**Hand-over after the visit: lithium battery module for a cabinet DC UPS**

The customer builds packaging lines. Each control cabinet has a 24 V DC UPS with charger and changeover built in, but no energy store. They want a wall-hung lithium battery module beside it, about 3,000 a year.

**What it must do**
- Give 20 A for at least 12 minutes, and 40 A for 5 minutes, when new.
- With any one cell failed, still give 15 A for 5 minutes.
- Suit the UPS: it charges with 5 A up to 28.4 V and stops the discharge at 19.2 V. It expects battery data over LIN.

**Where it goes**
- At most 150 wide, 225 high and 125 mm deep. Other devices stand 10 mm away on both sides.
- At most 3.5 kg, so that one fitter can hang it alone.
- Two M5 screws, 70 mm apart with heads up to 9.5 mm, already stand in the mounting plate. More may be added, but only from the front.
- Plus and minus come from the duct below in 10 to 16 mm² wire, the data line in 0.75 mm². Fitters retighten these connections with the module closed.
- Cabinet air to 40 °C, pollution degree 2, IP20, shock 30 g.

**Service**
- Line fitters replace spent cells and blown fuses in the cabinet without tools, while the UPS runs on mains. Nothing they squeeze to get in may need more than 20 N.
- Fuses must be a type that any wholesaler stocks.

**Money and factory**
- Factory cost at most 200 euros, cells included, and at most 60,000 euros for all tooling.
- Our factory builds cabinet power supplies. It has no press for housing-sized dies, and assembly is by hand.

---

## What the UPS and the cabinet ask for

- **Charge:** 20 A for 12 minutes is 4.0 Ah; 40 A for 5 minutes is 3.3 Ah. I take 5 Ah, which leaves a fifth spare.
- **Voltage:** the window is 19.2 to 28.4 V.
- **Shock:** at 30 g, two packs of about 1 kg push on their holders with 2 × 30 × 9.81 ≈ 590 N.
- **Hands:** a fitter leans on the open cover, say 25 N at its edge, and on a terminal screw, say 100 N.

## Two small packs above one board

| Question | Taken | Weighed against it | Why that loses |
|---|---|---|---|
| Cells | 8 LiFePO4 in series, 2.40 to 3.55 V each | 7 nickel-manganese-cobalt cells | 19.2 / 7 = 2.74 V, below the 3.0 V at which many such cells must stop |
| Store | two parallel packs of 2.5 Ah | one pack of 5 Ah | one failed cell ends the supply |
| Terminal board | below the packs | upright beside them | 2 × 62 + 25 = 149 mm before any housing wall; the limit is 150 |
| Access | cover with its sides, swinging down | the same cover hinged at one side | the side wall by the hinge would turn into the packs |
| | | lift-off cover | it must be put down somewhere in the cabinet while packs are changed |
| Housing | punched and bent steel | moulded housing | two large moulds would take much of the tooling sum |

Sixteen pouch cells of 3.2 V and 2.5 Ah give 128 Wh. Both packs are identical, so one set of moulds serves both bays. Each is 62 × 140 × 96 mm. Side by side, with guides and cover, they make 135 mm.

## Hanging it with one hand

The chassis is one 1.5 mm sheet: back, shelf, board wall and foot follow each other in one folded strip. Two keyholes, with 10 mm eyes and 5.3 mm slots 70 mm apart, drop over the standing screws. Two lower screws keep the module down. A driver reaches them through 10 mm holes in the board wall, past notched board corners. All lugs lie within the width, so the neighbours don't matter.

Cheeks folded from the back guide the packs and end below in the hinge ears. The shelf's tenons are welded into them, so shelf and hinge loads run in the cheeks' own plane.

## A cover that opens with finger and thumb

The cover turns on two shoulder rivets and stops at 98°, where its lower corners meet the ears. With 25 N at its edge, each ear takes 25 × 175 / 7.2 / 2 ≈ 300 N.

The latches are two arms of the chassis, 19 mm wide and about 100 mm long, so no latch is bought. A 2.2 mm barb on each stands before the edge of the cover's 1.2 mm top flange. The free arm stands 1° high and presses on the flange with an estimated 6 N.

The fitter squeezes the arm's tab toward a fixed tab on the cover. The barb is free after 2.5 mm at the tabs, and they meet after about 4.4 mm.

- Stiffness: 3 × 210,000 × 5.34 / 100³ ≈ 3.4 N/mm.
- Force to free: 3.4 × (1.7 + 2.5) ≈ 14 N; at the stop, 21 N.
- Root stress at the stop: 21 × 100 / 7.1 ≈ 300 MPa, against 355 MPa yield.

## Current path and pack change

At 40 A each pack carries 20 A. The cells are rated 25 A, the plugs 30 A and the terminal 76 A. Each pack has a 25 A automotive blade fuse, a type sold everywhere. In each pack a protection board watches every cell and opens the minus line by MOSFETs. A controller on the main board reports over LIN.

The terminal's screws face a window in the cover, so they can be tightened with it shut. To change packs, the fitter opens the cover, pulls both fuses, lifts the plugs and slides the packs out over the main board. The fuses go in last.

## Cells that swell, and wires that are pulled

Foam pads, squeezed from 2 to 1.5 mm, part the pouches. Two aluminium plates and two tape bands hold the stack, so the moulded case bears no preload. At 20 kPa the bands hold 0.020 × 53 × 110 ≈ 117 N.

The pack lead leaves by a port large enough for its plug, so the plug can be soldered on beforehand. A clamp squeezes each 4.6 mm wire by 0.6 mm, to keep a pull off the solder.

## How each piece is made at 3,000 modules a year

| Piece | Material | Process | What it asks of the shape |
|---|---|---|---|
| Chassis, cover | S355 steel, 1.5 and 1.2 mm | punch, bend, tack weld, powder coat | one thickness each, bend reliefs, play for the coat |
| Hinge rivet | C10C steel, zinc plated | cold head, set by squeezer | shoulder longer than the ear is thick |
| Pack case, lid, lead clamp, tab carrier, board bed | PC-ABS V0 | injection mould | draft, even walls, thin ribs |
| Pressure plate | aluminium 5052-H32 | stamp and tumble | no burr under the bands |
| Link | copper, tinned | bend | one bend |
| Boards | FR4 | etch and solder | clear circles round the screws |
| Pads, film, labels | foam, PC V0, polyester | die cut | simple outlines |

Bought: cells, fuses and holders, terminal block, plugs and sockets, thermistors, headers, lead wire, tape, standoffs and screws.

## Order of assembly

1. Press four standoffs into the front plate. Stack cells, pads and thermistor between the plates, and band them in a press.
2. Fit the tab carrier, then the tab board with its links and sense header on, and solder the tabs.
3. Solder the lead to the loose protection board, then mount that board over its film and solder the links and header to it.
4. Lay the stack in the case, pass the plug through the port, weld the lid and screw on the clamp.
5. Fit standoffs, pads and labels, then rivet the cover to the empty chassis.
6. With the cover open, fit bed, main board, packs, plugs and, last, the fuses.

## Verdict on each target

| Target | Verdict |
|---|---|
| 20 A for 12 min | To be confirmed: 5.0 Ah / 20 A = 15 min at rated capacity, but the cells' curves must show 4.0 Ah at 10 A a pack (4C) |
| 40 A for 5 min | To be tested: charge and ratings suffice if the packs share evenly |
| 15 A for 5 min with a failed cell | To be tested: the protection must cut off the failed pack; the other then gives 1.25 of its 2.5 Ah |
| 19.2 to 28.4 V, 5 A charge | Not fully shown: 2.40 to 3.55 V a cell, 2.5 A a pack, but 5 A (2C) if one is cut off. The cell's data must allow 2.40 V and 2C, or the protection must limit them |
| LIN data | To be tested with the UPS |
| 150 × 225 × 125 mm | Met: 135 × 202 × 110 mm over lugs and tabs |
| Neighbours 10 mm away | Met: the cover's sides swing in their own planes |
| 3.5 kg | Met: 2.8 to 3.0 kg |
| M5 screws at 70 mm, others from the front | Met: 10 mm eyes and driver holes pass 9.5 mm heads |
| 0.75 to 16 mm² wires, tightened when closed | Met for 16 mm² and the closed cover: its 31.6 mm window bares all three screw wells, 26.3 mm across. The terminal's data must confirm 0.75 mm² |
| 40 °C air | To be tested: 50 W × 300 s into 1.3 kg of cells is about 11 K |
| Pollution degree 2 | To be tested on the boards' spacings |
| IP20 | To be tested: the bottom slot is 10 mm, and the terminal's body fills the wider wire opening |
| 30 g shock | To be tested |
| Change without tools, on mains | Not fully shown: latches, fuses and plugs work by hand, but the pull on fuse and plug is to be measured. The surge between unequal packs as the last fuse goes in is to be worked out; if it can blow the fuse, the boards need a current limit |
| 20 N squeeze | To be tested: 14 N worked out |
| Common fuses | Met for the two that a fitter changes: 25 A blades, ISO 8820-3 |
| 200 euros, 60,000 euros tooling | Not costed; parts, labour and all tooling, five moulds included, must be priced before release. Served by the punched housing, latches and hinge ears from the same sheet, and one pack design |
| No press for large dies | Met: small punches and a brake shape both sheets |

**Weak spots still open**
- If a pack drops out at 40 A, the other's protection must open before its 25 A fuse blows. The 15 A reserve holds only if the load is cut first. A blown fuse would end it for good, so each protection board must be set to open after 0.1 s above 27 A; a 25 A blade fuse holds even 50 A for 0.15 s. After such an overload it tries again every 5 s, so that a load cut to 15 A is fed again. Before release a test must show that it opens ahead of the fuse.
- At 30 g an arm's own inertia is an estimated 3 to 4 N against its 6 N preload, a thin margin. If the cover opens in the shock test, the arms need more preload.
- The lead clamp's grip is unproven and needs a pull test.
- Nothing stops a fitter from lifting a plug before pulling the fuses; under load that draws an arc in the plug. A guard that frees the plugs only once the fuses are out must be added; the model has none yet. The label on the cover's side is hidden by the neighbour, so a second one, 84 × 16 mm, gives the order and allows a change only while the UPS runs on mains. It is glued inside the cover by the top edge, where it faces the fitter once the cover is down.

design.py (build123d, millimetres) builds the pieces and their assembly, and ends with product, the parts list, where each made piece names the folder of its shop programs. Its other words: bodies: what moves as one, the first standing still; joins: how the copies of a body hold; joints: a tree, each at 0 in the pose drawn; after: joints that move first; holds_by: the pair that keeps a setting, or hand, or load; stops: copies that meet at the end of a range; order: each copy with the way it comes from, and how far; show: about six seconds of the product at work; stands: false if it is held, hung or bolted down; mounted: what a wall, door or bench holds; set: formed after fitting; comes_out: pulls right out; limbs: a latch, tab or flap that bends as part of its piece; yearly: how many are made in a year; spec: the ratings, loads, sizes and flows of such a product; aside: pushed off its place meanwhile; tools: tool points with their payload; harnesses: wires and cables with their ends, holds and runs, cut to length. Part 1 of 2:

FILE: design.py
"""UPS battery module, 24 V 128 Wh: two LiFePO4 packs and a fuse board in a wall case whose cover swings down."""
from math import acos, atan, degrees, hypot, sqrt

from build123d import *

WIDTH, HEIGHT, DEPTH = 135, 202, 110
VOLTS, AMPS = 25.6, 45
SIDES = (-1, 1)
UP = (Align.CENTER, Align.CENTER, Align.MIN)
DOWN = (Align.CENTER, Align.CENTER, Align.MAX)

# Cover: its face lies at y = 0; in both sheet pieces the inside bend radius is one thickness
CT = 1.2
TOP, BOTTOM = 185, 5
SIDE_Y, SIDE_Z, SKIRT_Y, SKIRT_Z, SKIRT_CHAMFER = 101, (32, 181), 8, 15.5, 1.8
FLANGE_X, LIP_Y, LIP, LIP_ANGLE = 66, 14, 6, 35
END_NOTCH_Y = (9, 12)
PIP_X, PIP_Y, PIP = 40, 7.8, (4, 1.5, 0.7)  # length, width and height of an emboss's top
LATCH_X, NOTCH_W, NOTCH_Y, NOTCH_Z = 54, 17.6, 6.5, 174.5
FINGER_W, FINGER_L, FINGER_R, FINGER_Z = 14.6, 6, 4.5, 177.5
WINDOW_W, WINDOW_Z = 31.6, (9.4, 22.8)
BEAD_W, BEAD_H, BEAD_PITCH, BEAD_TOP, BEAD_ENDS, JOG, JOG_Z = 3.4, 1.5, 32, 159, (37, 37, 22, 22), 8, 108
BEAD_X = [(k - 1.5) * BEAD_PITCH for k in range(4)]
BEAD_GAP = BEAD_W + 2 * BEAD_H + 1.5 * CT  # the jogged bead is one groove; forms can't touch, so a land parts its three runs
BEADS = [((BEAD_X[0], BEAD_TOP), (BEAD_X[0], JOG_Z + BEAD_GAP)), ((BEAD_X[0], JOG_Z), (BEAD_X[0] + JOG, JOG_Z - JOG)),
         ((BEAD_X[0] + JOG, JOG_Z - JOG - BEAD_GAP), (BEAD_X[0] + JOG, BEAD_ENDS[0])),
         *[((x, BEAD_TOP), (x, end)) for x, end in zip(BEAD_X[1:], BEAD_ENDS[1:])]]
SILL_X = 62.8
SILL_Y, KNUCKLE_X, KNUCKLE_Y, KNUCKLE_Z = 4.5, 55, (2.8, 11), (12, 24)
KNUCKLE = [(KNUCKLE_X, BOTTOM + CT / 2), (SILL_X - CT / 2, BOTTOM + CT / 2), (SILL_X - CT / 2, KNUCKLE_Z[1])]
LABEL, LABEL_AT = (92, 96, 0.1), (50, 111)
ORDER_LABEL, ORDER_LABEL_Z = (84, 16, 0.1), 172.4  # inside, on the flat strip between the beads and the top flange
COVER_PAD, COVER_PAD_X, COVER_PAD_Z = (16, 40, 5), (-28, 36), 110

# Chassis
T, RELIEF = 1.5, 2
THUMB_R, THUMB_CORNER, CURL = 8, 7, 3.25
CURL_Y = 2 * T - THUMB_R
BACK, HALF = DEPTH - THUMB_R, 65
WALL_Y, FOOT_Z = 34.5, 7.5
SHELF, SHELF_X, FOOT_Y = 39.5, HALF - T - 0.2, 14.5
EAR_Y, CORNER_R = (2, 17.5, 31), 3
CHEEK_Z, CHEEK_LOW, CHEEK_Y, GUIDE_Z = (46, 168), 34.5, 88, 60
CHEEK = [(EAR_Y[0], 0), (EAR_Y[1], 0), (EAR_Y[1], FOOT_Z), (EAR_Y[2], FOOT_Z), (EAR_Y[2], CHEEK_LOW), (CHEEK_Y, CHEEK_LOW),
         (CHEEK_Y, GUIDE_Z + CHEEK_Y - WALL_Y), (WALL_Y, GUIDE_Z), (EAR_Y[0], GUIDE_Z)]
TENON_Y, MORTISE_Y = (42, 54), (41.5, 54.5)
DIVIDER_Y, DIVIDER_H, DIVIDER_CUT = (48, 76), 7, (-3, 18)  # the opening clears the brake's die
PIVOT_Y, PIVOT_Z = 6.5, 10
ARM_TOP, ARM_STEP_Y, ROOT_Z = TOP - CT, 29, 179.5
ARM_FREE = 1  # degrees that a free arm stands higher: it presses on the cover's flange with 6 N
BARB, BARB_Y = (9, 5.5, 2.2), NOTCH_Y - 0.2
DIMPLE_Y, DIMPLE = 83, (8, 2, 1.5)
RETAINER_X, RETAINER_Y = 24, 79
LUG_X, LUG_W = 35, 16
SLOT_D, EYE_D, SLOT_Z, EYE_Z = 5.3, 10, 197, 189  # keyholes for M5 panel screws
LOW_LUG_X, LOW_LUG_Z = 55, 19.5
LOW_HOLE_Z, SHELF_NOTCH_Y, WIRE_GAP, RETAINER_PAD_Y = 26, 77, 34, 89

# Hinge rivet
HEAD_D, HEAD_H = 7, 2
SHOULDER_D, SHOULDER_L, TAIL_D, UPSET_D, UPSET_H = 4.5, HALF - SILL_X + 0.5, 3, 4.5, 1.2
PIVOT_HOLE, TAIL_HOLE = 4.9, 3.1
TAIL_L = (CT * TAIL_HOLE**2 + UPSET_H * UPSET_D**2) / TAIL_D**2

# Main board: x as in the product, y up, z toward the cover
PCB, MAIN_T = 1.6, 1.5  # the fuse holders lock in a board of 1.5 at most
MAIN, MAIN_Z, SCREW_HOLE = (122, 25), 22.5, 3.2
MAIN_SCREWS = [(-34, -6.7), (5.5, 1), (49, -6.7)]
MAIN_NOTCH = (LOW_LUG_X - EYE_D / 2 - 0.5, LOW_HOLE_Z - MAIN_Z - EYE_D / 2 - 0.5)  # the upper corners clear the way to the lower panel screws
STANDOFF_D, STANDOFF_L, BED_WALL = 4.2, 5, 1.2
MAIN_Y = WALL_Y + T - STANDOFF_L
TERMINAL_AT, POLE_PITCH, TERMINAL_D, TERMINAL_H = (-14.3, -7.2), 10.16, 18.8, 27.5
POLES = [k * POLE_PITCH for k in (-1, 0, 1)]
WELL_D, WELL_EDGE, PROBE_D, PROBE_Y = 6, 5, 4.5, 8
ENTRY_DEPTH = 10.5  # for field wires to 16 mm2, stripped 10
CAGE, CAGE_PINS, CAGE_PIN_HOLE = (8, 8, 18), [(-2.5, 3), (2.5, 3)], 1.6
FUSE_X = (18, 41.8)  # upright, with a finger's room beside each flat
FUSE, BLADE, BLADE_PITCH = (19.1, 5.1, 12.3), (5.2, 0.65, 6.5), 9.3  # ISO 8820-3 type C
HOLDER, HOLDER_PIN_HOLE, HOLDER_PEG = (20, 6, 10), 1.4, 2.4
HOLDER_PINS = [(x, y) for x in (-6.4, -2.9, 2.9, 6.4) for y in (-1.25, 1.25)]
SOCKET_X, SOCKET_Y = (-42, sum(FUSE_X) / 2), -0.5
XT60, MOUTH, NOSE, PLUG_L, PIN_PITCH, CONTACT_D, SOCKET_HOLE = (15.6, 8.2), 16.4, 7.5, 14, 7.2, 3.5, 2.7  # keyed XT60 pair

# Pack: origin in the middle of its back, y up, z toward the cover
PACK_W, PACK_H, PACK_X, PACK_R = 62, 140, 32.1, 4.5
WALL, DRAFT, RIB_DRAFT, PACK_D, FIT, MELT = 2, 1, 0.6, 96, 0.2, 0.4
HOOD_Y, HOOD_DRAFT, TONGUE, RIB, RIB_PITCH, INSIDE_R = -26, 2, 1.4, 1.1, 13, 1
RUNNER_X, RUNNER_H = 12, 0.5
STEP, PORT = (-4, 28, 85), (18, 3)  # the lead leaves by a port, onto a step of the hood
RAMP_Y, RAMP_ANGLE, FLARE_Y, FLARE_ANGLE, FLARE_R = 18, 9, -18, 30, 12  # the step falls and widens toward the plug
CELLS, CELL_W, CELL_L, CELL_T, CELL_Y, SEAL = 8, 53, 117, 6, -65.5, 7
TAB, TAB_X, TAB_SLOT = (10, 10, 0.2), 12, (11.4, 1)
PAD_T, PAD_GAP = 2, 1.5  # soft polyurethane, 20 kPa at this squeeze
PLATE, BAND_W, BAND_T, BAND_PITCH = (54, 119, 1.5), 19, 0.3, 48
CELL_PITCH, STACK_Z = CELL_T + PAD_GAP, WALL + BAND_T + PLATE[2]
CELL_Z = [STACK_Z + PAD_GAP + CELL_T / 2 + k * CELL_PITCH for k in range(CELLS)]
PAD_Z = [STACK_Z + PAD_GAP / 2 + k * CELL_PITCH for k in range(CELLS + 1)]
TAB_SLOT_Z = [z + (TAB_SLOT[1] - TAB[2]) / 2 for z in CELL_Z]  # each tab lies against one wall of its slot
STACK_Y, STACK_TOP = CELL_Y + (CELL_L - SEAL) / 2, PAD_Z[-1] + PAD_GAP / 2
BAND_TOP = STACK_TOP + PLATE[2] + BAND_T
CASE_D = BAND_TOP + MELT
CARRIER_Y, DECK, RAIL_H, FIN_PITCH = CELL_Y + CELL_L + 1.5, 1.5, 2.4, 3.6
PLATE_Y = CARRIER_Y - PLATE[1] / 2
BOSSES, BOSS_D, PILOT, PILOT_L = [(0, -PAD_Z[2]), (0, -PAD_Z[-3])], 6, 2.4, 8.6
TAB_BOARD, TAB_BOARD_Y, TAB_BOARD_Z = (53, 66), CARRIER_Y + DECK + RAIL_H, 36
NTC, NTC_PITCH, NTC_HOLE, NTC_PAD = (3.6, 50, 0.5), 1.8, 0.7, 5  # the thermistor lies on a middle cell, under this pad
NTC_Z = PAD_Z[NTC_PAD] - (PAD_GAP - NTC[2]) / 2
GUARD, GUARD_Y, GUARD_Z = (52, 88), 21.7, STACK_TOP + STANDOFF_L  # the protection board
GUARD_SCREWS, FILM, FILM_Y = [(x, y) for x in (-21, 21) for y in (-18, 27)], (53, 76, 0.25), 14.5
LINK_X, LINK_Y, LINK_Z, LINK_D, LINK_R, WIRE_HOLE = (10.5, 21.5), 62.8, 65.8, 2.8, 4.2, 3  # plus and minus
HEADER_X, HEADER_PITCH, HEADER_HOLE, PIN_L = -10.5, 2.54, 1, 3
SENSE_NETS = [*(f"TAP{k}" for k in range(CELLS + 1)), "NTC", "NTC0"]
HEADER_PINS = [HEADER_X + (len(SENSE_NETS) // 2 - k) * HEADER_PITCH for k in range(len(SENSE_NETS))]

# Pack lead and its clamp, in the pack's axes
LEAD_SIDES = {"minus": -1, "plus": 1}  # as in the XT60 socket, so the wires never cross
LEAD_X, LEAD_Y, LEAD_D = -16, 45, 4.6  # AWG12 silicone wire
LEAD_PADS = {pole: (LEAD_X + s * PIN_PITCH / 2, LEAD_Y) for pole, s in LEAD_SIDES.items()}
LEAD_INSIDE, LEAD_FREE = 30.5, 86  # from the pad to the clamp's middle, and from there to the plug
LEAD_BOW = (-14, -16, 88)  # the slack stands here, clear of lid and cover
CLAMP, CLAMP_PITCH, CLAMP_HOLE, SHUT_DRAFT = (22.4, 8.5, 6.8), 16.6, 2.4, 4
CLAMP_BOSS_D, CLAMP_PILOT, CLAMP_PILOT_L = 5, 1.8, 7
GROOVE, GROOVE_PITCH, MOUTH_R, GRIP_D, GRIP_PITCH, SQUEEZE = LEAD_D + FIT, 6, 0.5, 2.4, 3, 0.6
CLAMP_AT = (LEAD_X, STEP[1] - CLAMP[1] / 2 - FIT, STEP[2])
CLAMP_SCREWS = [(LEAD_X + s * CLAMP_PITCH / 2, CLAMP_AT[1]) for s in SIDES]


def block(xs, ys, zs, mode=Mode.ADD):
    """A box between two values on each axis."""
    with Locations([tuple(sum(span) / 2 for span in (xs, ys, zs))]):
        Box(*(abs(b - a) for a, b in (xs, ys, zs)), mode=mode)


def strip(plane, span, t, *path):
    """Bent sheet: its middle line on a plane, and its span along that plane's normal."""
    with BuildPart() as bent:
        with BuildSketch(plane.offset(min(span))):
            with BuildLine():
                FilletPolyline(*path, radius=1.5 * t)
            trace(line_width=t)
        extrude(amount=max(span) - min(span), dir=plane.z_dir)
    return bent.part


def ridge(length, width, height):
    """The shape of an emboss, with walls at 45 degrees."""
    with BuildPart() as form:
        with BuildSketch():
            SlotOverall(length + 2 * height, width + 2 * height)
        extrude(amount=height, taper=45)
    return form.part


def emboss(forms, t):
    """Raises each (plane, sizes) out of sheet t thick."""
    add([plane * ridge(*sizes) for plane, sizes in forms])
    add([plane.offset(-t) * ridge(*sizes) for plane, sizes in forms], mode=Mode.SUBTRACT)


def make_chassis():
    back, shelf, wall, foot, arm = BACK - T / 2, SHELF - T / 2, WALL_Y + T / 2, FOOT_Z + T / 2, ARM_TOP - T / 2
    arm_x, relief_z = LATCH_X - THUMB_R, FOOT_Z + 2.5 * T
    with BuildPart() as chassis:
        # The right half: foot, board wall, shelf and back
        add(strip(Plane.YZ, (0, HALF), T, (FOOT_Y, foot), (wall, foot), (wall, shelf), (back, shelf), (back, ROOT_Z)))
        for zs in ((0, relief_z), (CHEEK_LOW - 1, SHELF)):
            block((SHELF_X, HALF), (0, BACK), zs, Mode.SUBTRACT)
        block((LOW_LUG_X - LUG_W / 2 - RELIEF, HALF), (SHELF_NOTCH_Y, BACK), (0, CHEEK_Z[0] - 2 * T), Mode.SUBTRACT)
        # Mounting lugs
        with BuildSketch(Plane.XZ.offset(-BACK)):
            with Locations((LUG_X, HEIGHT - LUG_W), (LOW_LUG_X, LOW_LUG_Z + LUG_W)):
                RectangleRounded(LUG_W, 2 * LUG_W, CORNER_R)
            with Locations((LUG_X, (EYE_Z + SLOT_Z) / 2)):
                SlotCenterToCenter(SLOT_Z - EYE_Z, SLOT_D, rotation=90, mode=Mode.SUBTRACT)
            with Locations((LUG_X, EYE_Z)):
                Circle(EYE_D / 2, mode=Mode.SUBTRACT)
            with Locations((LOW_LUG_X, LOW_HOLE_Z)):
                Circle(SLOT_D / 2, mode=Mode.SUBTRACT)
        extrude(amount=T)
        # Screw and driver reach the lower lug through the board wall
        with Locations(Location((LOW_LUG_X, wall, LOW_HOLE_Z), (90, 0, 0))):
            Cylinder(EYE_D / 2, T, mode=Mode.SUBTRACT)
        # The cheek is folded from the back: it guides the pack and ends in the hinge ear
        block((HALF - 2.5 * T, HALF), (CHEEK_Y, BACK), (CHEEK_Z[0] - 2 * T, CHEEK_Z[1] + 2 * T), Mode.SUBTRACT)
        add(strip(Plane.XY, CHEEK_Z, T, (HALF - 3 * T, back), (HALF - T / 2, back), (HALF - T / 2, CHEEK_Y)))
        with BuildSketch(Plane.YZ.offset(HALF - T)) as cheek:
            Polygon(*CHEEK, align=None)
            fillet([v for v in cheek.vertices() if v.Y < 1 or v.X < PIVOT_Y], CORNER_R)
        extrude(amount=T)
        # The shelf's tenon lies in a mortise of the cheek, and is tack welded there
        block((SHELF_X, HALF), MORTISE_Y, (SHELF - T, SHELF - T + RELIEF), Mode.SUBTRACT)
        block((SHELF_X, HALF), TENON_Y, (SHELF - T, SHELF))
        # Pack retainer
        retainer = strip(Plane.YZ, (0, RETAINER_X), T, (back, ROOT_Z), (back, arm), (RETAINER_Y, arm))
        add(retainer.fillet(CORNER_R, retainer.edges().filter_by(Axis.Z).group_by(Axis.Y)[0].sort_by(Axis.X)[-1:]))
        # Spring arm and its dimple
        add(strip(Plane.YZ, (arm_x, HALF), T, (back, ROOT_Z), (back, arm), (0, arm)))
        block((LATCH_X + THUMB_R, HALF), (0, ARM_STEP_Y), (ROOT_Z, TOP), Mode.SUBTRACT)
        emboss([(Plane(((arm_x + HALF) / 2, DIMPLE_Y, ARM_TOP - T), (1, 0, 0), (0, 0, -1)), DIMPLE)], T)
        # Round thumb tab; its rim is curled down about one straight line
        with BuildSketch(Plane.XY.offset(ARM_TOP - T)):
            with Locations((LATCH_X, CURL_Y - CURL + THUMB_R)):
                RectangleRounded(2 * THUMB_R, 2 * THUMB_R, THUMB_CORNER)
            with Locations((LATCH_X, CURL_Y)):
                Rectangle(2 * THUMB_R, CURL, align=(Align.CENTER, Align.MAX), mode=Mode.SUBTRACT)
        extrude(amount=T)
        for angle in (0, 20, 40, 58, 72, 82, 88, 90):
            to_tip = CURL * (1 - angle / 90)
            with BuildSketch(Plane(Pos(LATCH_X, CURL_Y, ARM_TOP - 2 * T) * Rot(90 + angle, 0, 0))):
                with Locations((0, 1.5 * T)):
                    Rectangle(2 * (THUMB_R - THUMB_CORNER + sqrt(to_tip * (2 * THUMB_CORNER - to_tip))), T)
        loft()
        # The barb is a louvre: a ramp in front, and a square cut face before the edge of the cover's flange
        length, width, height = BARB
        for z, mode in ((ARM_TOP, Mode.ADD), (ARM_TOP - T, Mode.SUBTRACT)):
            with Locations(Location((LATCH_X - length / 2, BARB_Y, z), (90, 0, 0))):
                Wedge(length, height, width, height, 0, length - height, 0, align=None, mode=mode)
        mirror(about=Plane.YZ)
        # Divider between the packs, bent up out of the shelf
        block(DIVIDER_CUT, (DIVIDER_Y[0] - RELIEF, DIVIDER_Y[1] + RELIEF), (SHELF - T, SHELF), Mode.SUBTRACT)
        add(strip(Plane.XZ, [-y for y in DIVIDER_Y], T, (-3 * T, shelf), (0, shelf), (0, SHELF + DIVIDER_H)))
        # Way in for the field wires, and holes for the standoffs
        block((TERMINAL_AT[0] - WIRE_GAP / 2, TERMINAL_AT[0] + WIRE_GAP / 2), (0, WALL_Y + T), (0, relief_z), Mode.SUBTRACT)
        with Locations(*[Location((x, wall, MAIN_Z + y), (90, 0, 0)) for x, y in MAIN_SCREWS]):
            Cylinder(STANDOFF_D / 2, T, mode=Mode.SUBTRACT)
        with Locations(Location((0, PIVOT_Y, PIVOT_Z), (0, 90, 0))):
            Cylinder(PIVOT_HOLE / 2, WIDTH, mode=Mode.SUBTRACT)
    return chassis.part


def make_cover():
    face, side, top, sill, flat_x = CT / 2, (WIDTH - CT) / 2, TOP - CT / 2, BOTTOM + CT / 2, WIDTH / 2 - 2 * CT
    with BuildPart() as cover:
        # The right half: sill, front and top flange, whose lip leads the barb in
        lip = Vector(LIP_Y, top) + Vector(LIP, 0).rotate(Axis.Z, LIP_ANGLE)
        add(strip(Plane.YZ, (0, FLANGE_X), CT, (KNUCKLE_Y[1], sill), (face, sill), (face, top), (LIP_Y, top), lip))
        block((flat_x, WIDTH), (0, CT), (0, SIDE_Z[1] + CT), Mode.SUBTRACT)
        block((SILL_X, WIDTH), (0, BACK), (0, SKIRT_Z), Mode.SUBTRACT)
        block((SILL_X, WIDTH), END_NOTCH_Y, (NOTCH_Z, TOP), Mode.SUBTRACT)
        block((0, KNUCKLE_X), (SILL_Y, BACK), (0, SKIRT_Z), Mode.SUBTRACT)
        # Hinge knuckle; its bend relief notches the front's corner
        block((SILL_X - 2.5 * CT, WIDTH), (0, BACK), (0, BOTTOM + 2 * CT), Mode.SUBTRACT)
        add(strip(Plane.XZ, [-y for y in KNUCKLE_Y], CT, *KNUCKLE))
        # Its edge is tack welded to the front, as it bears the open cover's moment
        block((SILL_X - CT, SILL_X), (CT, KNUCKLE_Y[0]), KNUCKLE_Z)
        # Side; the foot of its skirt is chamfered round the bend
        add(strip(Plane.XY, (SKIRT_Z + SKIRT_CHAMFER, SIDE_Z[1]), CT, (SILL_X, face), (side, face), (side, SIDE_Y)))
        for share in (0, 0.25, 0.5, 0.75, 1):
            with BuildSketch(Plane(Pos(flat_x, 2 * CT, SKIRT_Z + share * SKIRT_CHAMFER) * Rot(0, 0, 90 * share - 90) * Rot(90, 0, 0))):
                with Locations((1.5 * CT, SKIRT_CHAMFER)):
                    Rectangle(0.98 * CT, 2 * SKIRT_CHAMFER)
        loft()
        block((flat_x, WIDTH), (SKIRT_Y, BACK), (0, SIDE_Z[0]), Mode.SUBTRACT)
        with BuildSketch(Plane.XZ):
            with Locations((flat_x - CT / 2, SIDE_Z[1])):
                SlotOverall(4 * CT, CT, align=Align.MIN)  # bend relief
        extrude(amount=-CT, mode=Mode.SUBTRACT)
        # Latch notch and finger tab
        block((LATCH_X - NOTCH_W / 2, LATCH_X + NOTCH_W / 2), (0, NOTCH_Y), (NOTCH_Z, TOP), Mode.SUBTRACT)
        tab = strip(Plane.YZ, (LATCH_X - FINGER_W / 2, LATCH_X + FINGER_W / 2), CT,
                    (face, NOTCH_Z), (face, FINGER_Z - CT / 2), (-FINGER_L, FINGER_Z - CT / 2))
        add(tab.fillet(FINGER_R, tab.edges().filter_by(Axis.Z).group_by(Axis.Y)[0]))
        emboss([(Plane((PIP_X, PIP_Y, TOP)), PIP)], CT)
        mirror(about=Plane.YZ)
        # Beads, pressed inward
        runs = [(Vector(a[0], CT, a[1]), Vector(b[0], CT, b[1])) for a, b in BEADS]
        emboss([(Plane((a + b) / 2, b - a, (0, 1, 0)), ((b - a).length + BEAD_W, BEAD_W, BEAD_H)) for a, b in runs], CT)
        block((TERMINAL_AT[0] - WINDOW_W / 2, TERMINAL_AT[0] + WINDOW_W / 2), (0, CT), WINDOW_Z, Mode.SUBTRACT)
        with Locations(Location((0, PIVOT_Y, PIVOT_Z), (0, 90, 0))):
            Cylinder(TAIL_HOLE / 2, WIDTH, mode=Mode.SUBTRACT)
    return cover.part


def make_hinge_rivet(upset=True):
    """The head bears at z = 0; the chassis ear turns on the shoulder."""
    with BuildPart() as rivet:
        with BuildSketch(Plane.XZ):
            with BuildLine():
                Polyline((0, HEAD_H), (0, 0), (HEAD_D / 2, 0), (HEAD_D / 2, HEAD_H / 4))
                TangentArc((0, HEAD_H), (HEAD_D / 2, HEAD_H / 4), tangent=(1, 0))
            make_face()
        revolve(axis=Axis.Z)
        Cylinder(SHOULDER_D / 2, SHOULDER_L, align=DOWN)
        if upset:
            Cylinder(TAIL_HOLE / 2, SHOULDER_L + CT, align=DOWN)
            with Locations((0, 0, -SHOULDER_L - CT)):
                Cylinder(UPSET_D / 2, UPSET_H, align=DOWN)
        else:
            Cylinder(TAIL_D / 2, SHOULDER_L + TAIL_L, align=DOWN)
    return rivet.part


def slab(length, width, t, r, holes=(), centre=(0, 0)):
    """A flat piece with round corners and holes (x, y, d)."""
    with BuildPart() as flat:
        with BuildSketch():
            with Locations(centre):
                RectangleRounded(length, width, r)
            for x, y, d in holes:
                with Locations((x, y)):
                    Circle(d / 2, mode=Mode.SUBTRACT)
        extrude(amount=t)
    return flat.part


def make_label():
    return slab(*LABEL, 1)


def make_order_label():
    """It gives the order of a pack change, and is read with the cover open."""
    return slab(*ORDER_LABEL, 1)


def make_cover_pad():
    return slab(*COVER_PAD, 2)


def make_cell_pad():
    return slab(CELL_W, CELL_L - SEAL, PAD_T, 2)


def make_insulating_film():
    return slab(*FILM, 1, [(x, y - FILM_Y, STANDOFF_D + FIT) for x, y in GUARD_SCREWS])


def make_pressure_plate():
    return slab(*PLATE, 2, [(x, y - PLATE_Y, STANDOFF_D) for x, y in GUARD_SCREWS])


def make_band():
    with BuildPart() as band:
        with BuildSketch(Plane.XZ):
            RectangleRounded(PLATE[0] + 2 * BAND_T, BAND_TOP - WALL, BAND_T)
            Rectangle(PLATE[0], BAND_TOP - WALL - 2 * BAND_T, mode=Mode.SUBTRACT)
        extrude(amount=BAND_W / 2, both=True)
    return band.part


def main_outline(inset=0):
    with BuildSketch() as outline:
        Rectangle(MAIN[0] - 2 * inset, MAIN[1] - 2 * inset)
        for s in SIDES:
            with Locations((s * (MAIN_NOTCH[0] - inset + MAIN[1] / 2), MAIN_NOTCH[1] - inset + MAIN[1] / 2)):
                Rectangle(MAIN[1], MAIN[1], mode=Mode.SUBTRACT)
        fillet(outline.vertices(), 1)
    return outline.sketch


def make_main_board():
    holes = {SCREW_HOLE: MAIN_SCREWS, HOLDER_PEG: [(x, 0) for x in FUSE_X],
             HOLDER_PIN_HOLE: [(x + v, u) for x in FUSE_X for u, v in HOLDER_PINS],
             SOCKET_HOLE: [(x + s * PIN_PITCH / 2, SOCKET_Y) for x in SOCKET_X for s in SIDES],
             CAGE_PIN_HOLE: [(TERMINAL_AT[0] + x + u, TERMINAL_AT[1] + v) for x in POLES for u, v in CAGE_PINS]}
    with BuildPart() as board:
        extrude(main_outline(), MAIN_T)
        for d, places in holes.items():
            with Locations(places):
                Hole(d / 2)
    return board.part


def make_board_bed():
    """An insulating tray: its ribs back the main board under the terminal and beside each fuse."""
    height = STANDOFF_L - T
    ribs = [x + s * HOLDER[1] * 0.55 for x in FUSE_X for s in SIDES] + [TERMINAL_AT[0] + s * WIRE_GAP / 2 for s in SIDES]
    with BuildPart() as bed:
        extrude(main_outline(0.5), height, taper=DRAFT)
        extrude(Pos(0, 0, BED_WALL) * main_outline(0.5 + BED_WALL), height, mode=Mode.SUBTRACT)
        with Locations([(x, 0) for x in ribs]):
            Box(RIB, MAIN[1] - 2, height, align=UP)
        with Locations([(TERMINAL_AT[0], TERMINAL_AT[1] + CAGE_PINS[0][1] + s * 4.8) for s in SIDES]):
            Box(WIRE_GAP, RIB, height, align=UP)
        with Locations(MAIN_SCREWS):
            Cylinder((STANDOFF_D + FIT) / 2 + RIB, height, align=UP)
            Cone((STANDOFF_D + FIT) / 2, STANDOFF_D / 2 + FIT, height, align=UP, mode=Mode.SUBTRACT)
    return bed.part


def make_protection_board():
    holes = [(x, y, SCREW_HOLE) for x, y in GUARD_SCREWS] + [(x, LINK_Y, WIRE_HOLE) for x in LINK_X]
    holes += [(x, y, WIRE_HOLE) for x, y in LEAD_PADS.values()] + [(x, TAB_BOARD_Y + PCB + HEADER_PITCH / 2, HEADER_HOLE) for x in HEADER_PINS]
    return slab(*GUARD, PCB, 1, holes, (0, GUARD_Y))


def make_tab_board():
    """Its y runs against the pack's z."""
    holes = [(x, -LINK_Z, WIRE_HOLE) for x in LINK_X] + [(x, -STACK_TOP, HEADER_HOLE) for x in HEADER_PINS]
    holes += [(x, y, SCREW_HOLE) for x, y in BOSSES] + [(s * NTC_PITCH / 2, -NTC_Z, NTC_HOLE) for s in SIDES]
    with BuildPart() as board:
        add(slab(*TAB_BOARD, PCB, 1, holes, (0, -TAB_BOARD_Z)))
        with BuildSketch():
            with Locations([(s * TAB_X, -z) for s in SIDES for z in TAB_SLOT_Z]):
                SlotOverall(*TAB_SLOT)
        extrude(amount=PCB, mode=Mode.SUBTRACT)
    return board.part


def carrier_top():
    """Deck, rails and bosses, on which the tab board lies."""
    depth, middle = STACK_TOP - STACK_Z + 2 * PLATE[2], -(STACK_Z + STACK_TOP) / 2
    with BuildPart() as top:
        add(slab(PLATE[0], depth, DECK, 1, centre=(0, middle)))
        with BuildSketch(Plane.XY.offset(DECK)):
            with Locations((0, middle)), GridLocations(TAB_BOARD[0] - 2 * RIB, 0, 2, 1):
                Rectangle(RIB, depth - 2)
            with Locations(BOSSES):
                Circle(BOSS_D / 2)
        extrude(amount=RAIL_H, taper=RIB_DRAFT)
    return top.part


def carrier_pilots():
    with BuildPart() as pilots:
        with BuildSketch(Plane.XY.offset(DECK + RAIL_H)):
            with Locations(BOSSES):
                Circle(PILOT / 2)
        extrude(amount=-PILOT_L, taper=RIB_DRAFT)
    return pilots.part


def make_tab_carrier():
    """It caps both pressure plates, and lies between the pouches and all solder joints. Its axes are the tab board's."""
    with BuildPart() as carrier:
        add(carrier_top())
        # Two fins pocket each seal, and stand over that cell's shoulders
        with BuildSketch():
            with Locations([(0, -z) for z in CELL_Z]), GridLocations(0, FIN_PITCH, 1, 2):
                Rectangle(CELL_W - 3, RIB)
        extrude(amount=CELL_Y + CELL_L - SEAL + FIT - CARRIER_Y, taper=RIB_DRAFT)
        # Skirts, inside the plates
        with Locations((0, -STACK_Z - RIB / 2), (0, RIB / 2 - STACK_TOP)):
            Box(CELL_W - 3, RIB, RAIL_H, align=DOWN)
        # The bosses are closed under the screws' tips
        with BuildSketch():
            with Locations(BOSSES):
                Circle(BOSS_D / 2)
        extrude(amount=RAIL_H - PILOT_L, taper=RIB_DRAFT)
        add(carrier_pilots(), mode=Mode.SUBTRACT)
        # Funnels lead the tabs and the thermistor to the board
        with BuildSketch():
            with Locations([(s * TAB_X, -z) for s in SIDES for z in CELL_Z]):
                SlotOverall(TAB[0] + 3, 2.2)
            with Locations((0, -PAD_Z[NTC_PAD])):
                SlotOverall(NTC[0] + 3.4, 2.6)
        extrude(amount=DECK, taper=15, mode=Mode.SUBTRACT)
    return carrier.part


def make_link():
    """A bent copper wire from the tab board's face, at y = 0, into the protection board."""
    rise = LINK_Y - TAB_BOARD_Y - PCB
    with BuildPart() as link:
        with BuildLine():
            FilletPolyline((0, -PIN_L, 0), (0, rise, 0), (0, rise, GUARD_Z + PIN_L - LINK_Z), radius=LINK_R)
        with BuildSketch(Plane.XZ.offset(PIN_L)):
            Circle(LINK_D / 2)
        sweep()
    return link.part


def make_sense_header():
    """Its pins stand in the tab board's face, at y = 0, and point along z."""
    pin = 0.32
    with BuildPart() as header:
        block((min(HEADER_PINS) - HEADER_PITCH / 2, max(HEADER_PINS) + HEADER_PITCH / 2), (0, HEADER_PITCH), (1.5, 4))
        for x in HEADER_PINS:
            block((x - pin, x + pin), (-PIN_L, HEADER_PITCH / 2), (-pin, pin))
            block((x - pin, x + pin), (HEADER_PITCH / 2 - pin, HEADER_PITCH / 2 + pin), (-pin, 10))
    return header.part


def make_thermistor():
    """A film strip with the bead at its lower end; its leads end at y = 0."""
    lead = 5
    with BuildPart() as thermistor:
        block((-NTC[0] / 2, NTC[0] / 2), (-NTC[1], -lead), (-NTC[2] / 2, NTC[2] / 2))
        with Locations([(s * NTC_PITCH / 2, -lead / 2) for s in SIDES]):
            Box(0.5, lead, 0.4)
    return thermistor.part


def drafted(z, depth, inset, draft=DRAFT, low=None, end_r=0):
    """The pack's outline, set in by inset and drawn from level z with draft; low moves its lower edge, end_r rounds its far end."""
    high = PACK_H / 2 - inset
    low = -high if low is None else low
    with BuildPart() as body:
        with BuildSketch(Plane.XY.offset(z)):
            with Locations((0, (low + high) / 2)):
                RectangleRounded(PACK_W - 2 * inset, high - low, max(PACK_R - inset, 2))
        extrude(amount=depth, taper=draft)
        if end_r:
            fillet(body.edges().group_by(Axis.Z)[-1 if depth > 0 else 0], end_r)
    return body.part


def case_outside():
    with BuildPart() as body:
        add(drafted(CASE_D - MELT, MELT - CASE_D, 0, end_r=WALL + INSIDE_R))
        # Two runners without draft stand the pack level; their noses are ramped
        low = -PACK_H / 2 - RUNNER_H
        with BuildSketch(*[Plane.YZ.offset(s * RUNNER_X) for s in SIDES]):
            Polygon((low + WALL, PACK_R), (low + WALL, CASE_D - MELT), (low, CASE_D - MELT), (low, 2 * PACK_R), align=None)
        extrude(amount=RIB / 2, both=True)
    return body.part


def make_pack_case():
    with BuildPart() as case:
        add(case_outside())
        add(drafted(CASE_D, WALL - CASE_D, WALL, end_r=INSIDE_R), mode=Mode.SUBTRACT)
        # The banded stack slides in under two ribs over its tab board
        rib_top = STACK_TOP - 3
        with BuildSketch(Plane.XY.offset(rib_top)):
            with Locations((0, TAB_BOARD_Y + PCB + 1.25)), GridLocations(CELL_W + 2, 0, 2, 1):
                Rectangle(6, RIB)
        extrude(amount=WALL - rib_top, taper=-RIB_DRAFT)
        # Its rear plate rides up four ramps, which end short of the first pouch
        seat, wall = CARRIER_Y - PLATE[1] - FIT / 2, WALL - PACK_H / 2
        with BuildSketch(*[Plane.YZ.offset((k - 1.5) * RIB_PITCH) for k in range(4)]):
            Polygon((wall, WALL), (seat, WALL), (seat, STACK_Z), (wall, STACK_Z + 2 * PAD_GAP), align=None)
        extrude(amount=RIB / 2, both=True)
        add(case_outside(), mode=Mode.INTERSECT)
        # Ridge for the ultrasonic weld; the lid is drawn standing on it, before it melts
        add(drafted(CASE_D - MELT, MELT, WALL / 2 - MELT, 30) - drafted(CASE_D - MELT, MELT, WALL / 2 + MELT, -30))
    return case.part


def hood_step(wall=0):
    """The room that the step takes out of the hood, grown by a wall."""
    flare = Vector(STEP[0], FLARE_Y) + Vector(0, -PACK_W).rotate(Axis.Z, FLARE_ANGLE)
    with BuildPart() as room:
        with BuildSketch(Plane.XY.offset(STEP[2] - wall)) as plan:
            Polygon((-PACK_W, STEP[1]), (-PACK_W, flare.Y), flare, (STEP[0], FLARE_Y), STEP[:2], align=None)
            fillet(plan.vertices().sort_by_distance((STEP[0], FLARE_Y))[0], FLARE_R)
            fillet(plan.vertices().sort_by_distance(STEP[:2])[0], INSIDE_R)
            if wall:
                offset(amount=wall)
        extrude(amount=CASE_D - STEP[2], taper=1.5 * HOOD_DRAFT)
        split(bisect_by=Plane(Location((0, RAMP_Y, STEP[2] - wall), (RAMP_ANGLE, 0, 0))))
        extrude(plan.sketch, PACK_D - CASE_D, taper=-1.5 * HOOD_DRAFT)
    return room.part


def lid_outside():
    """The hood leaves a ledge over the whole seam, for the welding horn."""
    with BuildPart() as body:
        add(drafted(CASE_D, WALL, 0))
        add(drafted(CASE_D + WALL, PACK_D - CASE_D - WALL, WALL, HOOD_DRAFT, HOOD_Y, INSIDE_R))
        add(hood_step(), mode=Mode.SUBTRACT)
    return body.part


def clamp_pilots():
    with BuildPart() as pilots:
        with BuildSketch(Plane.XY.offset(STEP[2])):
            with Locations(CLAMP_SCREWS):
                Circle(CLAMP_PILOT / 2)
        extrude(amount=-CLAMP_PILOT_L, taper=RIB_DRAFT)
    return pilots.part


def make_pack_lid():
    with BuildPart() as lid:
        add(lid_outside())
        # The tongue locates the lid for welding, and the front pressure plate sideways
        inside = WALL + FIT + TONGUE
        add(drafted(CASE_D, -2 * WALL, WALL + FIT))
        add(drafted(CASE_D, -2 * WALL, inside, -DRAFT), mode=Mode.SUBTRACT)
        # Hood over the protection board; its high part is the grip
        add(drafted(CASE_D, PACK_D - CASE_D - WALL, inside, HOOD_DRAFT, HOOD_Y + WALL, INSIDE_R / 2) - hood_step(WALL), mode=Mode.SUBTRACT)
        # The port passes the plug
        with BuildSketch(Plane.XY.offset(STEP[2] - WALL)):
            with Locations((LEAD_X, STEP[1] - FIT)):
                Rectangle(PORT[0], PORT[1] + FIT, align=(Align.CENTER, Align.MIN))
        extrude(amount=PACK_D - CASE_D, taper=RIB_DRAFT, mode=Mode.SUBTRACT)
        # Bosses for the lead clamp, closed toward the board; the outer one joins the wall
        with BuildSketch(Plane.XY.offset(STEP[2] - WALL)):
            with Locations(CLAMP_SCREWS):
                Circle(CLAMP_BOSS_D / 2)
            with Locations(CLAMP_SCREWS[0]):
                Rectangle(CLAMP_BOSS_D / 2 + 1, CLAMP_BOSS_D, align=(Align.MAX, Align.CENTER))
        extrude(amount=WALL - CLAMP_PILOT_L - DECK, taper=RIB_DRAFT)
        add(clamp_pilots(), mode=Mode.SUBTRACT)
    return lid.part


def clamp_outside():
    """A bar, and the shutter that stands in the lid's port."""
    ends = (-CLAMP[1] / 2, CLAMP[1] / 2 + PORT[1] - 2 * FIT)
    with BuildPart() as body:
        with BuildSketch():
            RectangleRounded(*CLAMP[:2], 2)
        extrude(amount=CLAMP[2], taper=DRAFT)
        with BuildSketch():
            with Locations((0, ends[1])):
                Rectangle(PORT[0] - 5 * FIT, PORT[1], align=(Align.CENTER, Align.MAX))
        extrude(amount=PACK_D - STEP[2], taper=DRAFT)
        # The mould shuts on the faces where the grooves end, so these lean further
        for s, y in zip(SIDES, ends):
            split(bisect_by=Plane(Location((0, y, 0), (s * (90 + SHUT_DRAFT), 0, 0))))
    return body.part


def make_lead_clamp():
    """Screwed home on the lid's step, it squeezes each wire in a groove of its own, and shuts the port."""
    with BuildPart() as clamp:
        add(clamp_outside())
        with BuildSketch(Plane.XZ):
            with GridLocations(GROOVE_PITCH, 0, 2, 1):
                SlotOverall(2 * GROOVE, GROOVE, rotation=90)
        extrude(amount=CLAMP[1], both=True, mode=Mode.SUBTRACT)
        fillet(clamp.edges().filter_by(GeomType.ELLIPSE).filter_by_position(Axis.X, -GROOVE, GROOVE), MOUTH_R)
        # Two round ridges across the grooves grip the insulation without cutting it
        with Locations((0, 0, LEAD_D - SQUEEZE + GRIP_D / 2)), GridLocations(0, GRIP_PITCH, 1, 2):
            Cylinder(GRIP_D / 2, GROOVE_PITCH + GROOVE, rotation=(0, 90, 0))
        with GridLocations(CLAMP_PITCH, 0, 2, 1):
            Hole(CLAMP_HOLE / 2)
    return clamp.part


def make_cell():
    """Pouch, top seal and two tabs; plus is the tab at +x."""
    with BuildPart() as cell:
        block((-CELL_W / 2, CELL_W / 2), (0, CELL_L - SEAL), (-CELL_T / 2, CELL_T / 2))
        fillet(cell.edges().filter_by(Axis.Y), 1.5)
        block((-CELL_W / 2, CELL_W / 2), (0, CELL_L), (-0.3, 0.3))
        with Locations([(s * TAB_X, CELL_L + TAB[1] / 2) for s in SIDES]):
            Box(*TAB)
    return cell.part


def make_terminal_block():
    """Its screws stand on y = 0; the wires enter from -y."""
    with BuildPart() as body:
        block((-1.5 * POLE_PITCH, 1.5 * POLE_PITCH), (-WELL_EDGE, TERMINAL_D - WELL_EDGE), (0, TERMINAL_H))
        with Locations([(x, 0) for x in POLES]):
            Box(*CAGE, align=UP, mode=Mode.SUBTRACT)
            Hole(WELL_D / 2)
            block((-3.3, 3.3), (-WELL_EDGE, ENTRY_DEPTH - WELL_EDGE), (4, 12), Mode.SUBTRACT)
            with Locations((0, PROBE_Y, TERMINAL_H)):
                Hole(PROBE_D / 2, 9)
        with Locations([(s * POLE_PITCH / 2, 0, TERMINAL_H) for s in SIDES]):
            Box(0.4, 2 * TERMINAL_D, 0.6, mode=Mode.SUBTRACT)
    return body.part


def make_terminal_clamp():
    """Cage, slotted screw and solder pins of one pole."""
    head = TERMINAL_H - 2
    with BuildPart() as clamp:
        Box(*CAGE, align=UP)
        block((-3.3, 3.3), (-WELL_EDGE, WELL_EDGE), (4, 12), Mode.SUBTRACT)
        Cylinder(WELL_D / 2 - 0.4, head, align=UP)
        fillet(clamp.edges().sort_by(Axis.Z)[-1], 0.6)
        with Locations(Location((0, 0, head), (0, 0, 45))):
            Box(WELL_D, 1, 2.4, mode=Mode.SUBTRACT)
        with Locations(CAGE_PINS):
            Cylinder(CAGE_PIN_HOLE / 2 - 0.1, 3, align=DOWN)
    return clamp.part


def make_fuse_holder():
    with BuildPart() as holder:
        Box(*HOLDER, align=UP)
        with Locations([(s * BLADE_PITCH / 2, 0, HOLDER[2]) for s in SIDES]):
            Box(*BLADE, align=DOWN, mode=Mode.SUBTRACT)
        with Locations(HOLDER_PINS):
            Cylinder(HOLDER_PIN_HOLE / 2 - 0.1, 3, align=DOWN)
    return holder.part


def make_fuse():
    with BuildPart() as fuse:
        Box(FUSE[0] - 1, FUSE[1] - 1, FUSE[2], align=UP)
        with Locations((0, 0, FUSE[2])):
            Box(FUSE[0], FUSE[1], 2, align=DOWN)
        with GridLocations(BLADE_PITCH, 0, 2, 1):
            Box(*BLADE, align=DOWN)
    return fuse.part


def keyed(inset, length):
    """An XT60 section, chamfered at its minus pole, drawn from y = 0 toward -y."""
    with BuildPart() as prism:
        with BuildSketch(Plane.XZ) as section:
            Rectangle(XT60[0] - 2 * inset, XT60[1] - 2 * inset)
            chamfer(section.vertices().group_by(Axis.X)[0], 2)
        extrude(amount=length)
    return prism.part


def contacts(d):
    with BuildPart() as pair:
        with BuildSketch(Plane.XZ.offset(1)):
            with GridLocations(PIN_PITCH, 0, 2, 1):
                Circle(d / 2)
        extrude(amount=NOSE - 1)
    return pair.part


def make_socket():
    """Its mouth lies at y = 0."""
    with BuildPart() as socket:
        add(keyed(0, MOUTH + 1.9))
        add(keyed(0.95, NOSE), mode=Mode.SUBTRACT)
        add(contacts(CONTACT_D + 0.04))  # slotted pins, sprung into the plug's sleeves
        with Locations([(s * PIN_PITCH / 2, -MOUTH) for s in SIDES]):
            Cylinder(SOCKET_HOLE / 2 - 0.1, XT60[1] / 2 + PIN_L, align=DOWN)
    return socket.part


def make_plug():
    with BuildPart() as plug:
        add([keyed(0, -PLUG_L), keyed(1, NOSE)])
        add(contacts(CONTACT_D), mode=Mode.SUBTRACT)
    return plug.part


def make_standoff():
    with BuildPart() as standoff:
        Cylinder(STANDOFF_D / 2, STANDOFF_L, align=UP)
        Hole(1.5)
    return standoff.part


def pan_screw(d, length, head, height=2.4, cross=3):
    with BuildPart() as screw:
        Cylinder(head / 2, height, align=UP)
        fillet(screw.edges().sort_by(Axis.Z)[-1], height - 1.1)
        Cylinder(d / 2, length, align=DOWN)
        with Locations(Location((0, 0, height)), Location((0, 0, height), (0, 0, 90))):
            Box(cross, 0.7, cross, mode=Mode.SUBTRACT)
    return screw.part


def make_board_screw():
    return pan_screw(3, 6, 5.6)


def make_pack_screw():
    return pan_screw(2.9, 9.5, 5.5)


def make_clamp_screw():
    return pan_screw(2.2, 13, 4.2, 1.8, 2)

FORWARD = Rot(90, 0, 0)
BOARD = Pos(0, MAIN_Y, MAIN_Z) * FORWARD
PACKS = [Pos(s * PACK_X, BACK - T, SHELF + RUNNER_H + PACK_H / 2) * FORWARD for s in SIDES]
SOCKETS = [BOARD * Pos(x, SOCKET_Y + MOUTH, MAIN_T + XT60[1] / 2) for x in SOCKET_X]
TAB_BOARDS = [pack * Location((0, TAB_BOARD_Y, 0), (-90, 0, 0)) for pack in PACKS]

if __name__ == "__main__":
    rivet, pad, standoff, board_screw = make_hinge_rivet(), make_cover_pad(), make_standoff(), make_board_screw()
    clamp, holder, fuse, socket, plug = make_terminal_clamp(), make_fuse_holder(), make_fuse(), make_socket(), make_plug()
    case, lid, plate, pack_screw = make_pack_case(), make_pack_lid(), make_pressure_plate(), make_pack_screw()
    cell, cell_pad, tab_board, guard = make_cell(), make_cell_pad(), make_tab_board(), make_protection_board()
    band, carrier, link, header = make_band(), make_tab_carrier(), make_link(), make_sense_header()
    thermistor, film, lead_clamp, clamp_screw = make_thermistor(), make_insulating_film(), make_lead_clamp(), make_clamp_screw()
    seats = [(pack * Pos(x, y, GUARD_Z), PCB) for pack in PACKS for x, y in GUARD_SCREWS] + [(BOARD * Pos(x, y), MAIN_T) for x, y in MAIN_SCREWS]
    assembly = Compound(children=[
        Location() * make_chassis(),  # Chassis-1
        Location() * make_cover(),  # Cover-1
        *[Location((s * (SILL_X + SHOULDER_L), PIVOT_Y, PIVOT_Z), (0, s * 90, 0)) * rivet for s in SIDES],  # Hinge rivet
        Pos(WIDTH / 2, *LABEL_AT) * Plane.YZ.location * make_label(),  # Label-1
        Location((0, CT, ORDER_LABEL_Z), (-90, 0, 0)) * make_order_label(),  # Order label-1
        *[Location((x, CT, COVER_PAD_Z), (-90, 0, 0)) * pad for x in COVER_PAD_X],  # Cover pad
        Location((0, RETAINER_PAD_Y, ARM_TOP - T), (180, 0, 90)) * pad,  # Retainer pad-1
        *[seat * Pos(0, 0, -STANDOFF_L) * standoff for seat, t in seats],  # Standoff
        *[seat * Pos(0, 0, t) * board_screw for seat, t in seats],  # Board screw
        Pos(0, WALL_Y, MAIN_Z) * FORWARD * make_board_bed(),  # Board bed-1
        BOARD * make_main_board(),  # Main board-1
        BOARD * Pos(*TERMINAL_AT, MAIN_T) * make_terminal_block(),  # Terminal block-1
        *[BOARD * Pos(*TERMINAL_AT, MAIN_T) * Pos(x, 0) * clamp for x in POLES],  # Terminal clamp
        *[BOARD * Location((x, 0, MAIN_T), 90) * holder for x in FUSE_X],  # Fuse holder
        *[BOARD * Location((x, 0, MAIN_T + HOLDER[2]), 90) * fuse for x in FUSE_X],  # Fuse
        *[place * socket for place in SOCKETS],  # Socket
        *[place * plug for place in SOCKETS],  # Plug
        *[pack * case for pack in PACKS],  # Pack case
        *[pack * lid for pack in PACKS],  # Pack lid
        *[pack * Location((0, CELL_Y, z), (0, 180 * k, 0)) * cell for pack in PACKS for k, z in enumerate(CELL_Z, 1)],  # Cell
        *[pack * Pos(0, STACK_Y, z - PAD_T / 2) * cell_pad for pack in PACKS for z in PAD_Z],  # Cell pad
        *[pack * Pos(0, TAB_BOARD_Y + PIN_L, NTC_Z) * thermistor for pack in PACKS],  # Thermistor
        *[pack * Pos(0, PLATE_Y, z) * plate for pack in PACKS for z in (STACK_Z - PLATE[2], STACK_TOP)],  # Pressure plate
        *[pack * Pos(0, STACK_Y + s * BAND_PITCH / 2, (WALL + BAND_TOP) / 2) * band for pack in PACKS for s in SIDES],  # Band
        *[place * Pos(0, 0, -DECK - RAIL_H) * carrier for place in TAB_BOARDS],  # Tab carrier
        *[place * tab_board for place in TAB_BOARDS],  # Tab board
        *[place * Pos(x, y, PCB) * pack_screw for place in TAB_BOARDS for x, y in BOSSES],  # Pack screw
        *[pack * Pos(x, TAB_BOARD_Y + PCB, LINK_Z) * link for pack in PACKS for x in LINK_X],  # Link
        *[pack * Pos(0, TAB_BOARD_Y + PCB, STACK_TOP) * header for pack in PACKS],  # Sense header
        *[pack * Pos(0, FILM_Y, BAND_TOP) * film for pack in PACKS],  # Insulating film
        *[pack * Pos(0, 0, GUARD_Z) * guard for pack in PACKS],  # Protection board
        *[pack * Pos(CLAMP_AT) * lead_clamp for pack in PACKS],  # Lead clamp
        *[pack * Pos(x, y, STEP[2] + CLAMP[2]) * clamp_screw for pack in PACKS for x, y in CLAMP_SCREWS],  # Clamp screw
    ])

FRONT, REAR, ABOVE = [0, -1, 0], [0, 1, 0], [0, 0, 1]
UNPLUG, FUSE_PULL, PACK_PULL = 9, 20, 100
ARM_ROOT = BACK - 5
LATCH_SWING = round(degrees(atan((ARM_TOP - 2 * T - FINGER_Z) / (ARM_ROOT + FINGER_L))), 2)
# The open cover rests with its corner notches on the front edges of the ears
COVER_SWING = round(degrees(atan((SKIRT_Z - PIVOT_Z) / PIVOT_Y) + acos((PIVOT_Y - EAR_Y[0]) / hypot(PIVOT_Y, SKIRT_Z - PIVOT_Z))), 1)
PACK_PIECES = {"Pack case": 1, "Pack lid": 1, "Cell": CELLS, "Cell pad": CELLS + 1, "Thermistor": 1, "Pressure plate": 2, "Band": 2,
               "Tab carrier": 1, "Tab board": 1, "Pack screw": len(BOSSES), "Link": 2, "Sense header": 1, "Insulating film": 1,
               "Protection board": 1, "Standoff": len(GUARD_SCREWS), "Board screw": len(GUARD_SCREWS), "Lead clamp": 1, "Clamp screw": len(CLAMP_SCREWS)}
MAIN_STANDOFFS, MAIN_BOARD_SCREWS = ([f"{name}-{2 * len(GUARD_SCREWS) + k + 1}" for k in range(len(MAIN_SCREWS))] for name in ("Standoff", "Board screw"))
LATCHES = {"left latch": -1, "right latch": 1}
FUSES, PLUGS, BOTH_PACKS = ([f"{name} {n}" for n in (1, 2)] for name in ("fuse", "plug", "pack"))
PACK_CHANGE = [(LATCHES, LATCH_SWING, 0.3), (["cover"], COVER_SWING, 1.2), (LATCHES, 0, 0.1), (FUSES, FUSE_PULL, 0.3),
               (PLUGS, UNPLUG, 0.3), (BOTH_PACKS, PACK_PULL, 1), (BOTH_PACKS, 0, 1), (PLUGS, 0, 0.3),
               (FUSES, 0, 0.3), (LATCHES, LATCH_SWING, 0.1), (["cover"], 0, 1.2), (LATCHES, 0, 0.2)]


def copies(name, count):
    return [f"{name}-{k + 1}" for k in range(count)]


def in_pack(n, name):
    return copies(name, n * PACK_PIECES[name])[-PACK_PIECES[name]:]


def put(names, way=FRONT, travel=30):
    return {"put": names, "from": way, "travel": travel}


def pack_joins(n):
    cells, pads, plates, bands = (in_pack(n, name) for name in ("Cell", "Cell pad", "Pressure plate", "Band"))
    faces, bridges = [plates[0], *cells, plates[1]], [*in_pack(n, "Link"), f"Sense header-{n}"]
    return [[f"Pack lid-{n}", f"Pack case-{n}", "weld"],  # ultrasonic
            *[[pad, face, "glue"] for k, pad in enumerate(pads) for face in faces[k:k + 2]],  # self-adhesive
            *[[band, face, "glue"] for band in bands for face in [*plates, f"Pack case-{n}"]], [f"Insulating film-{n}", bands[1], "glue"],
            [f"Thermistor-{n}", cells[NTC_PAD - 1], "glue"], *[[f"Tab carrier-{n}", plate, "glue"] for plate in plates],
            *[[name, plates[1], "press"] for name in in_pack(n, "Standoff")],  # self-clinching
            *[[name, f"Tab board-{n}", "solder"] for name in [*cells, *bridges, f"Thermistor-{n}"]],
            *[[name, f"Protection board-{n}", "solder"] for name in bridges]]


def pack_steps(n):
    """The stack is banded in a press, at its final height, before any tab is soldered."""
    cells, pads, plates = (in_pack(n, name) for name in ("Cell", "Cell pad", "Pressure plate"))
    layers = [name for pair in zip(pads, cells) for name in pair] + pads[-1:]
    layers.insert(2 * NTC_PAD, f"Thermistor-{n}")
    groups = {"plate": [{"put": plates[1:]}, put(in_pack(n, "Standoff"), REAR)],
              "tabs": [{"put": [f"Tab board-{n}"]}, put([*in_pack(n, "Link"), f"Sense header-{n}"], ABOVE)],
              # The lead is soldered in from the back, while the board is loose and dead
              "guard": [{"put": [f"Protection board-{n}"]}],
              "stack": [{"put": plates[:1]}, *[put([name]) for name in layers], put([f"@plate {n}"]),
                        {"put": in_pack(n, "Band"), "in_place": "wound"},
                        put([f"Tab carrier-{n}"], ABOVE), put([f"@tabs {n}"], ABOVE), put(in_pack(n, "Pack screw"), ABOVE),
                        put([f"Insulating film-{n}"]), put([f"@guard {n}"]), put(in_pack(n, "Board screw"))],
              # The plug goes through the port as the lid goes on; the lead is clamped after welding
              "pack": [{"put": [f"Pack case-{n}"]}, put([f"@stack {n}"], travel=80), put([f"Pack lid-{n}"]),
                       put([f"Lead clamp-{n}"]), put(in_pack(n, "Clamp screw"))]}
    return [{"group": f"{name} {n}", "steps": steps} for name, steps in groups.items()]


def pack_lead(n):
    """It comes with its plug on, is soldered to the protection board, and is clamped to the lid; only the length below the clamp flexes."""
    board, clamp, plug = f"Protection board-{n}", f"Lead clamp-{n}", f"Plug-{n}"

    def beside(middle, s):
        return list((PACKS[n - 1] * Pos(middle) * Pos(s * GROOVE_PITCH / 2, 0)).position)

    return {"name": f"Pack lead {n}", "after": board,
            "ends": {"plus": {"board": board, "ref": "J4"}, "minus": {"board": board, "ref": "J5"},
                     # The sockets are the main board's J2 and J3; pin 1, at the chamfer, is minus
                     "plug": {"on": f"Socket-{n}", "drawn": plug, "after": plug, "by": "XT60", "out": ABOVE, "row": [1, 0, 0],
                              "at": list((SOCKETS[n - 1] * Pos(0, PLUG_L)).position)}},
            "holds": {f"{pole} groove": {"by": clamp, "after": clamp, "along": ABOVE, "at": beside(Vector(CLAMP_AT) + (0, 0, LEAD_D / 2), s)}
                      for pole, s in LEAD_SIDES.items()},
            "runs": [[pole, LEAD_INSIDE, f"{pole} groove", LEAD_FREE, beside(LEAD_BOW, s), "plug"] for pole, s in LEAD_SIDES.items()],
            "wires": [[f"VBAT>PACK{n}", "plus.1", "plug.2", "AWG12 silicone red", AMPS / 2],
                      ["MINUS>GND", "minus.1", "plug.1", "AWG12 silicone black", AMPS / 2]]}


COVER_PIECES = ["Cover-1", "Label-1", "Order label-1", *copies("Cover pad", 2), *copies("Hinge rivet", 2)]
COVER_OPEN = dict.fromkeys(COVER_PIECES, [0, -HEIGHT - 30, 0])
SHEET = {"material": "structural steel S355", "finish": "#c4c6c8 paint"}
MOULDED = {"material": "PC-ABS V0", "finish": "#3a3a3c plastic"}

product = {
    "name": "UPS battery module, LiFePO4, 24 V 128 Wh",
    "yearly": 3000,
    "pieces": {
        "Chassis": {"folder": "chassis", **SHEET},
        "Cover": {"folder": "cover", **SHEET},
        "Hinge rivet": {"folder": "hinge_rivet", "material": "cold-heading steel C10C", "finish": "zinc steel", "set": True},
        "Label": {"folder": "label", "material": "polyester film", "finish": "#eeeeee plastic"},
        "Order label": {"folder": "order_label", "material": "polyester film", "finish": "#eeeeee plastic"},
        "Cover pad": {"folder": "cover_pad", "material": "foam", "finish": "black foam"},
        "Retainer pad": {"folder": "cover_pad", "material": "foam", "finish": "black foam"},
        "Board bed": {"folder": "board_bed", **MOULDED},
        "Insulating film": {"folder": "insulating_film", "material": "PC V0", "finish": "black plastic"},
        "Main board": {"folder": "main_board", "material": "FR4", "finish": "green plastic"},
        "Pack case": {"folder": "pack_case", **MOULDED},
        "Pack lid": {"folder": "pack_lid", **MOULDED},
        "Lead clamp": {"folder": "lead_clamp", **MOULDED},
        "Tab carrier": {"folder": "tab_carrier", **MOULDED},
        "Pressure plate": {"folder": "pressure_plate", "material": "aluminium 5052-H32", "finish": "aluminium"},
        "Link": {"folder": "link", "material": "copper", "finish": "tin"},
        "Cell pad": {"folder": "cell_pad", "material": "foam", "finish": "black foam"},
        "Tab board": {"folder": "tab_board", "material": "FR4", "finish": "green plastic"},
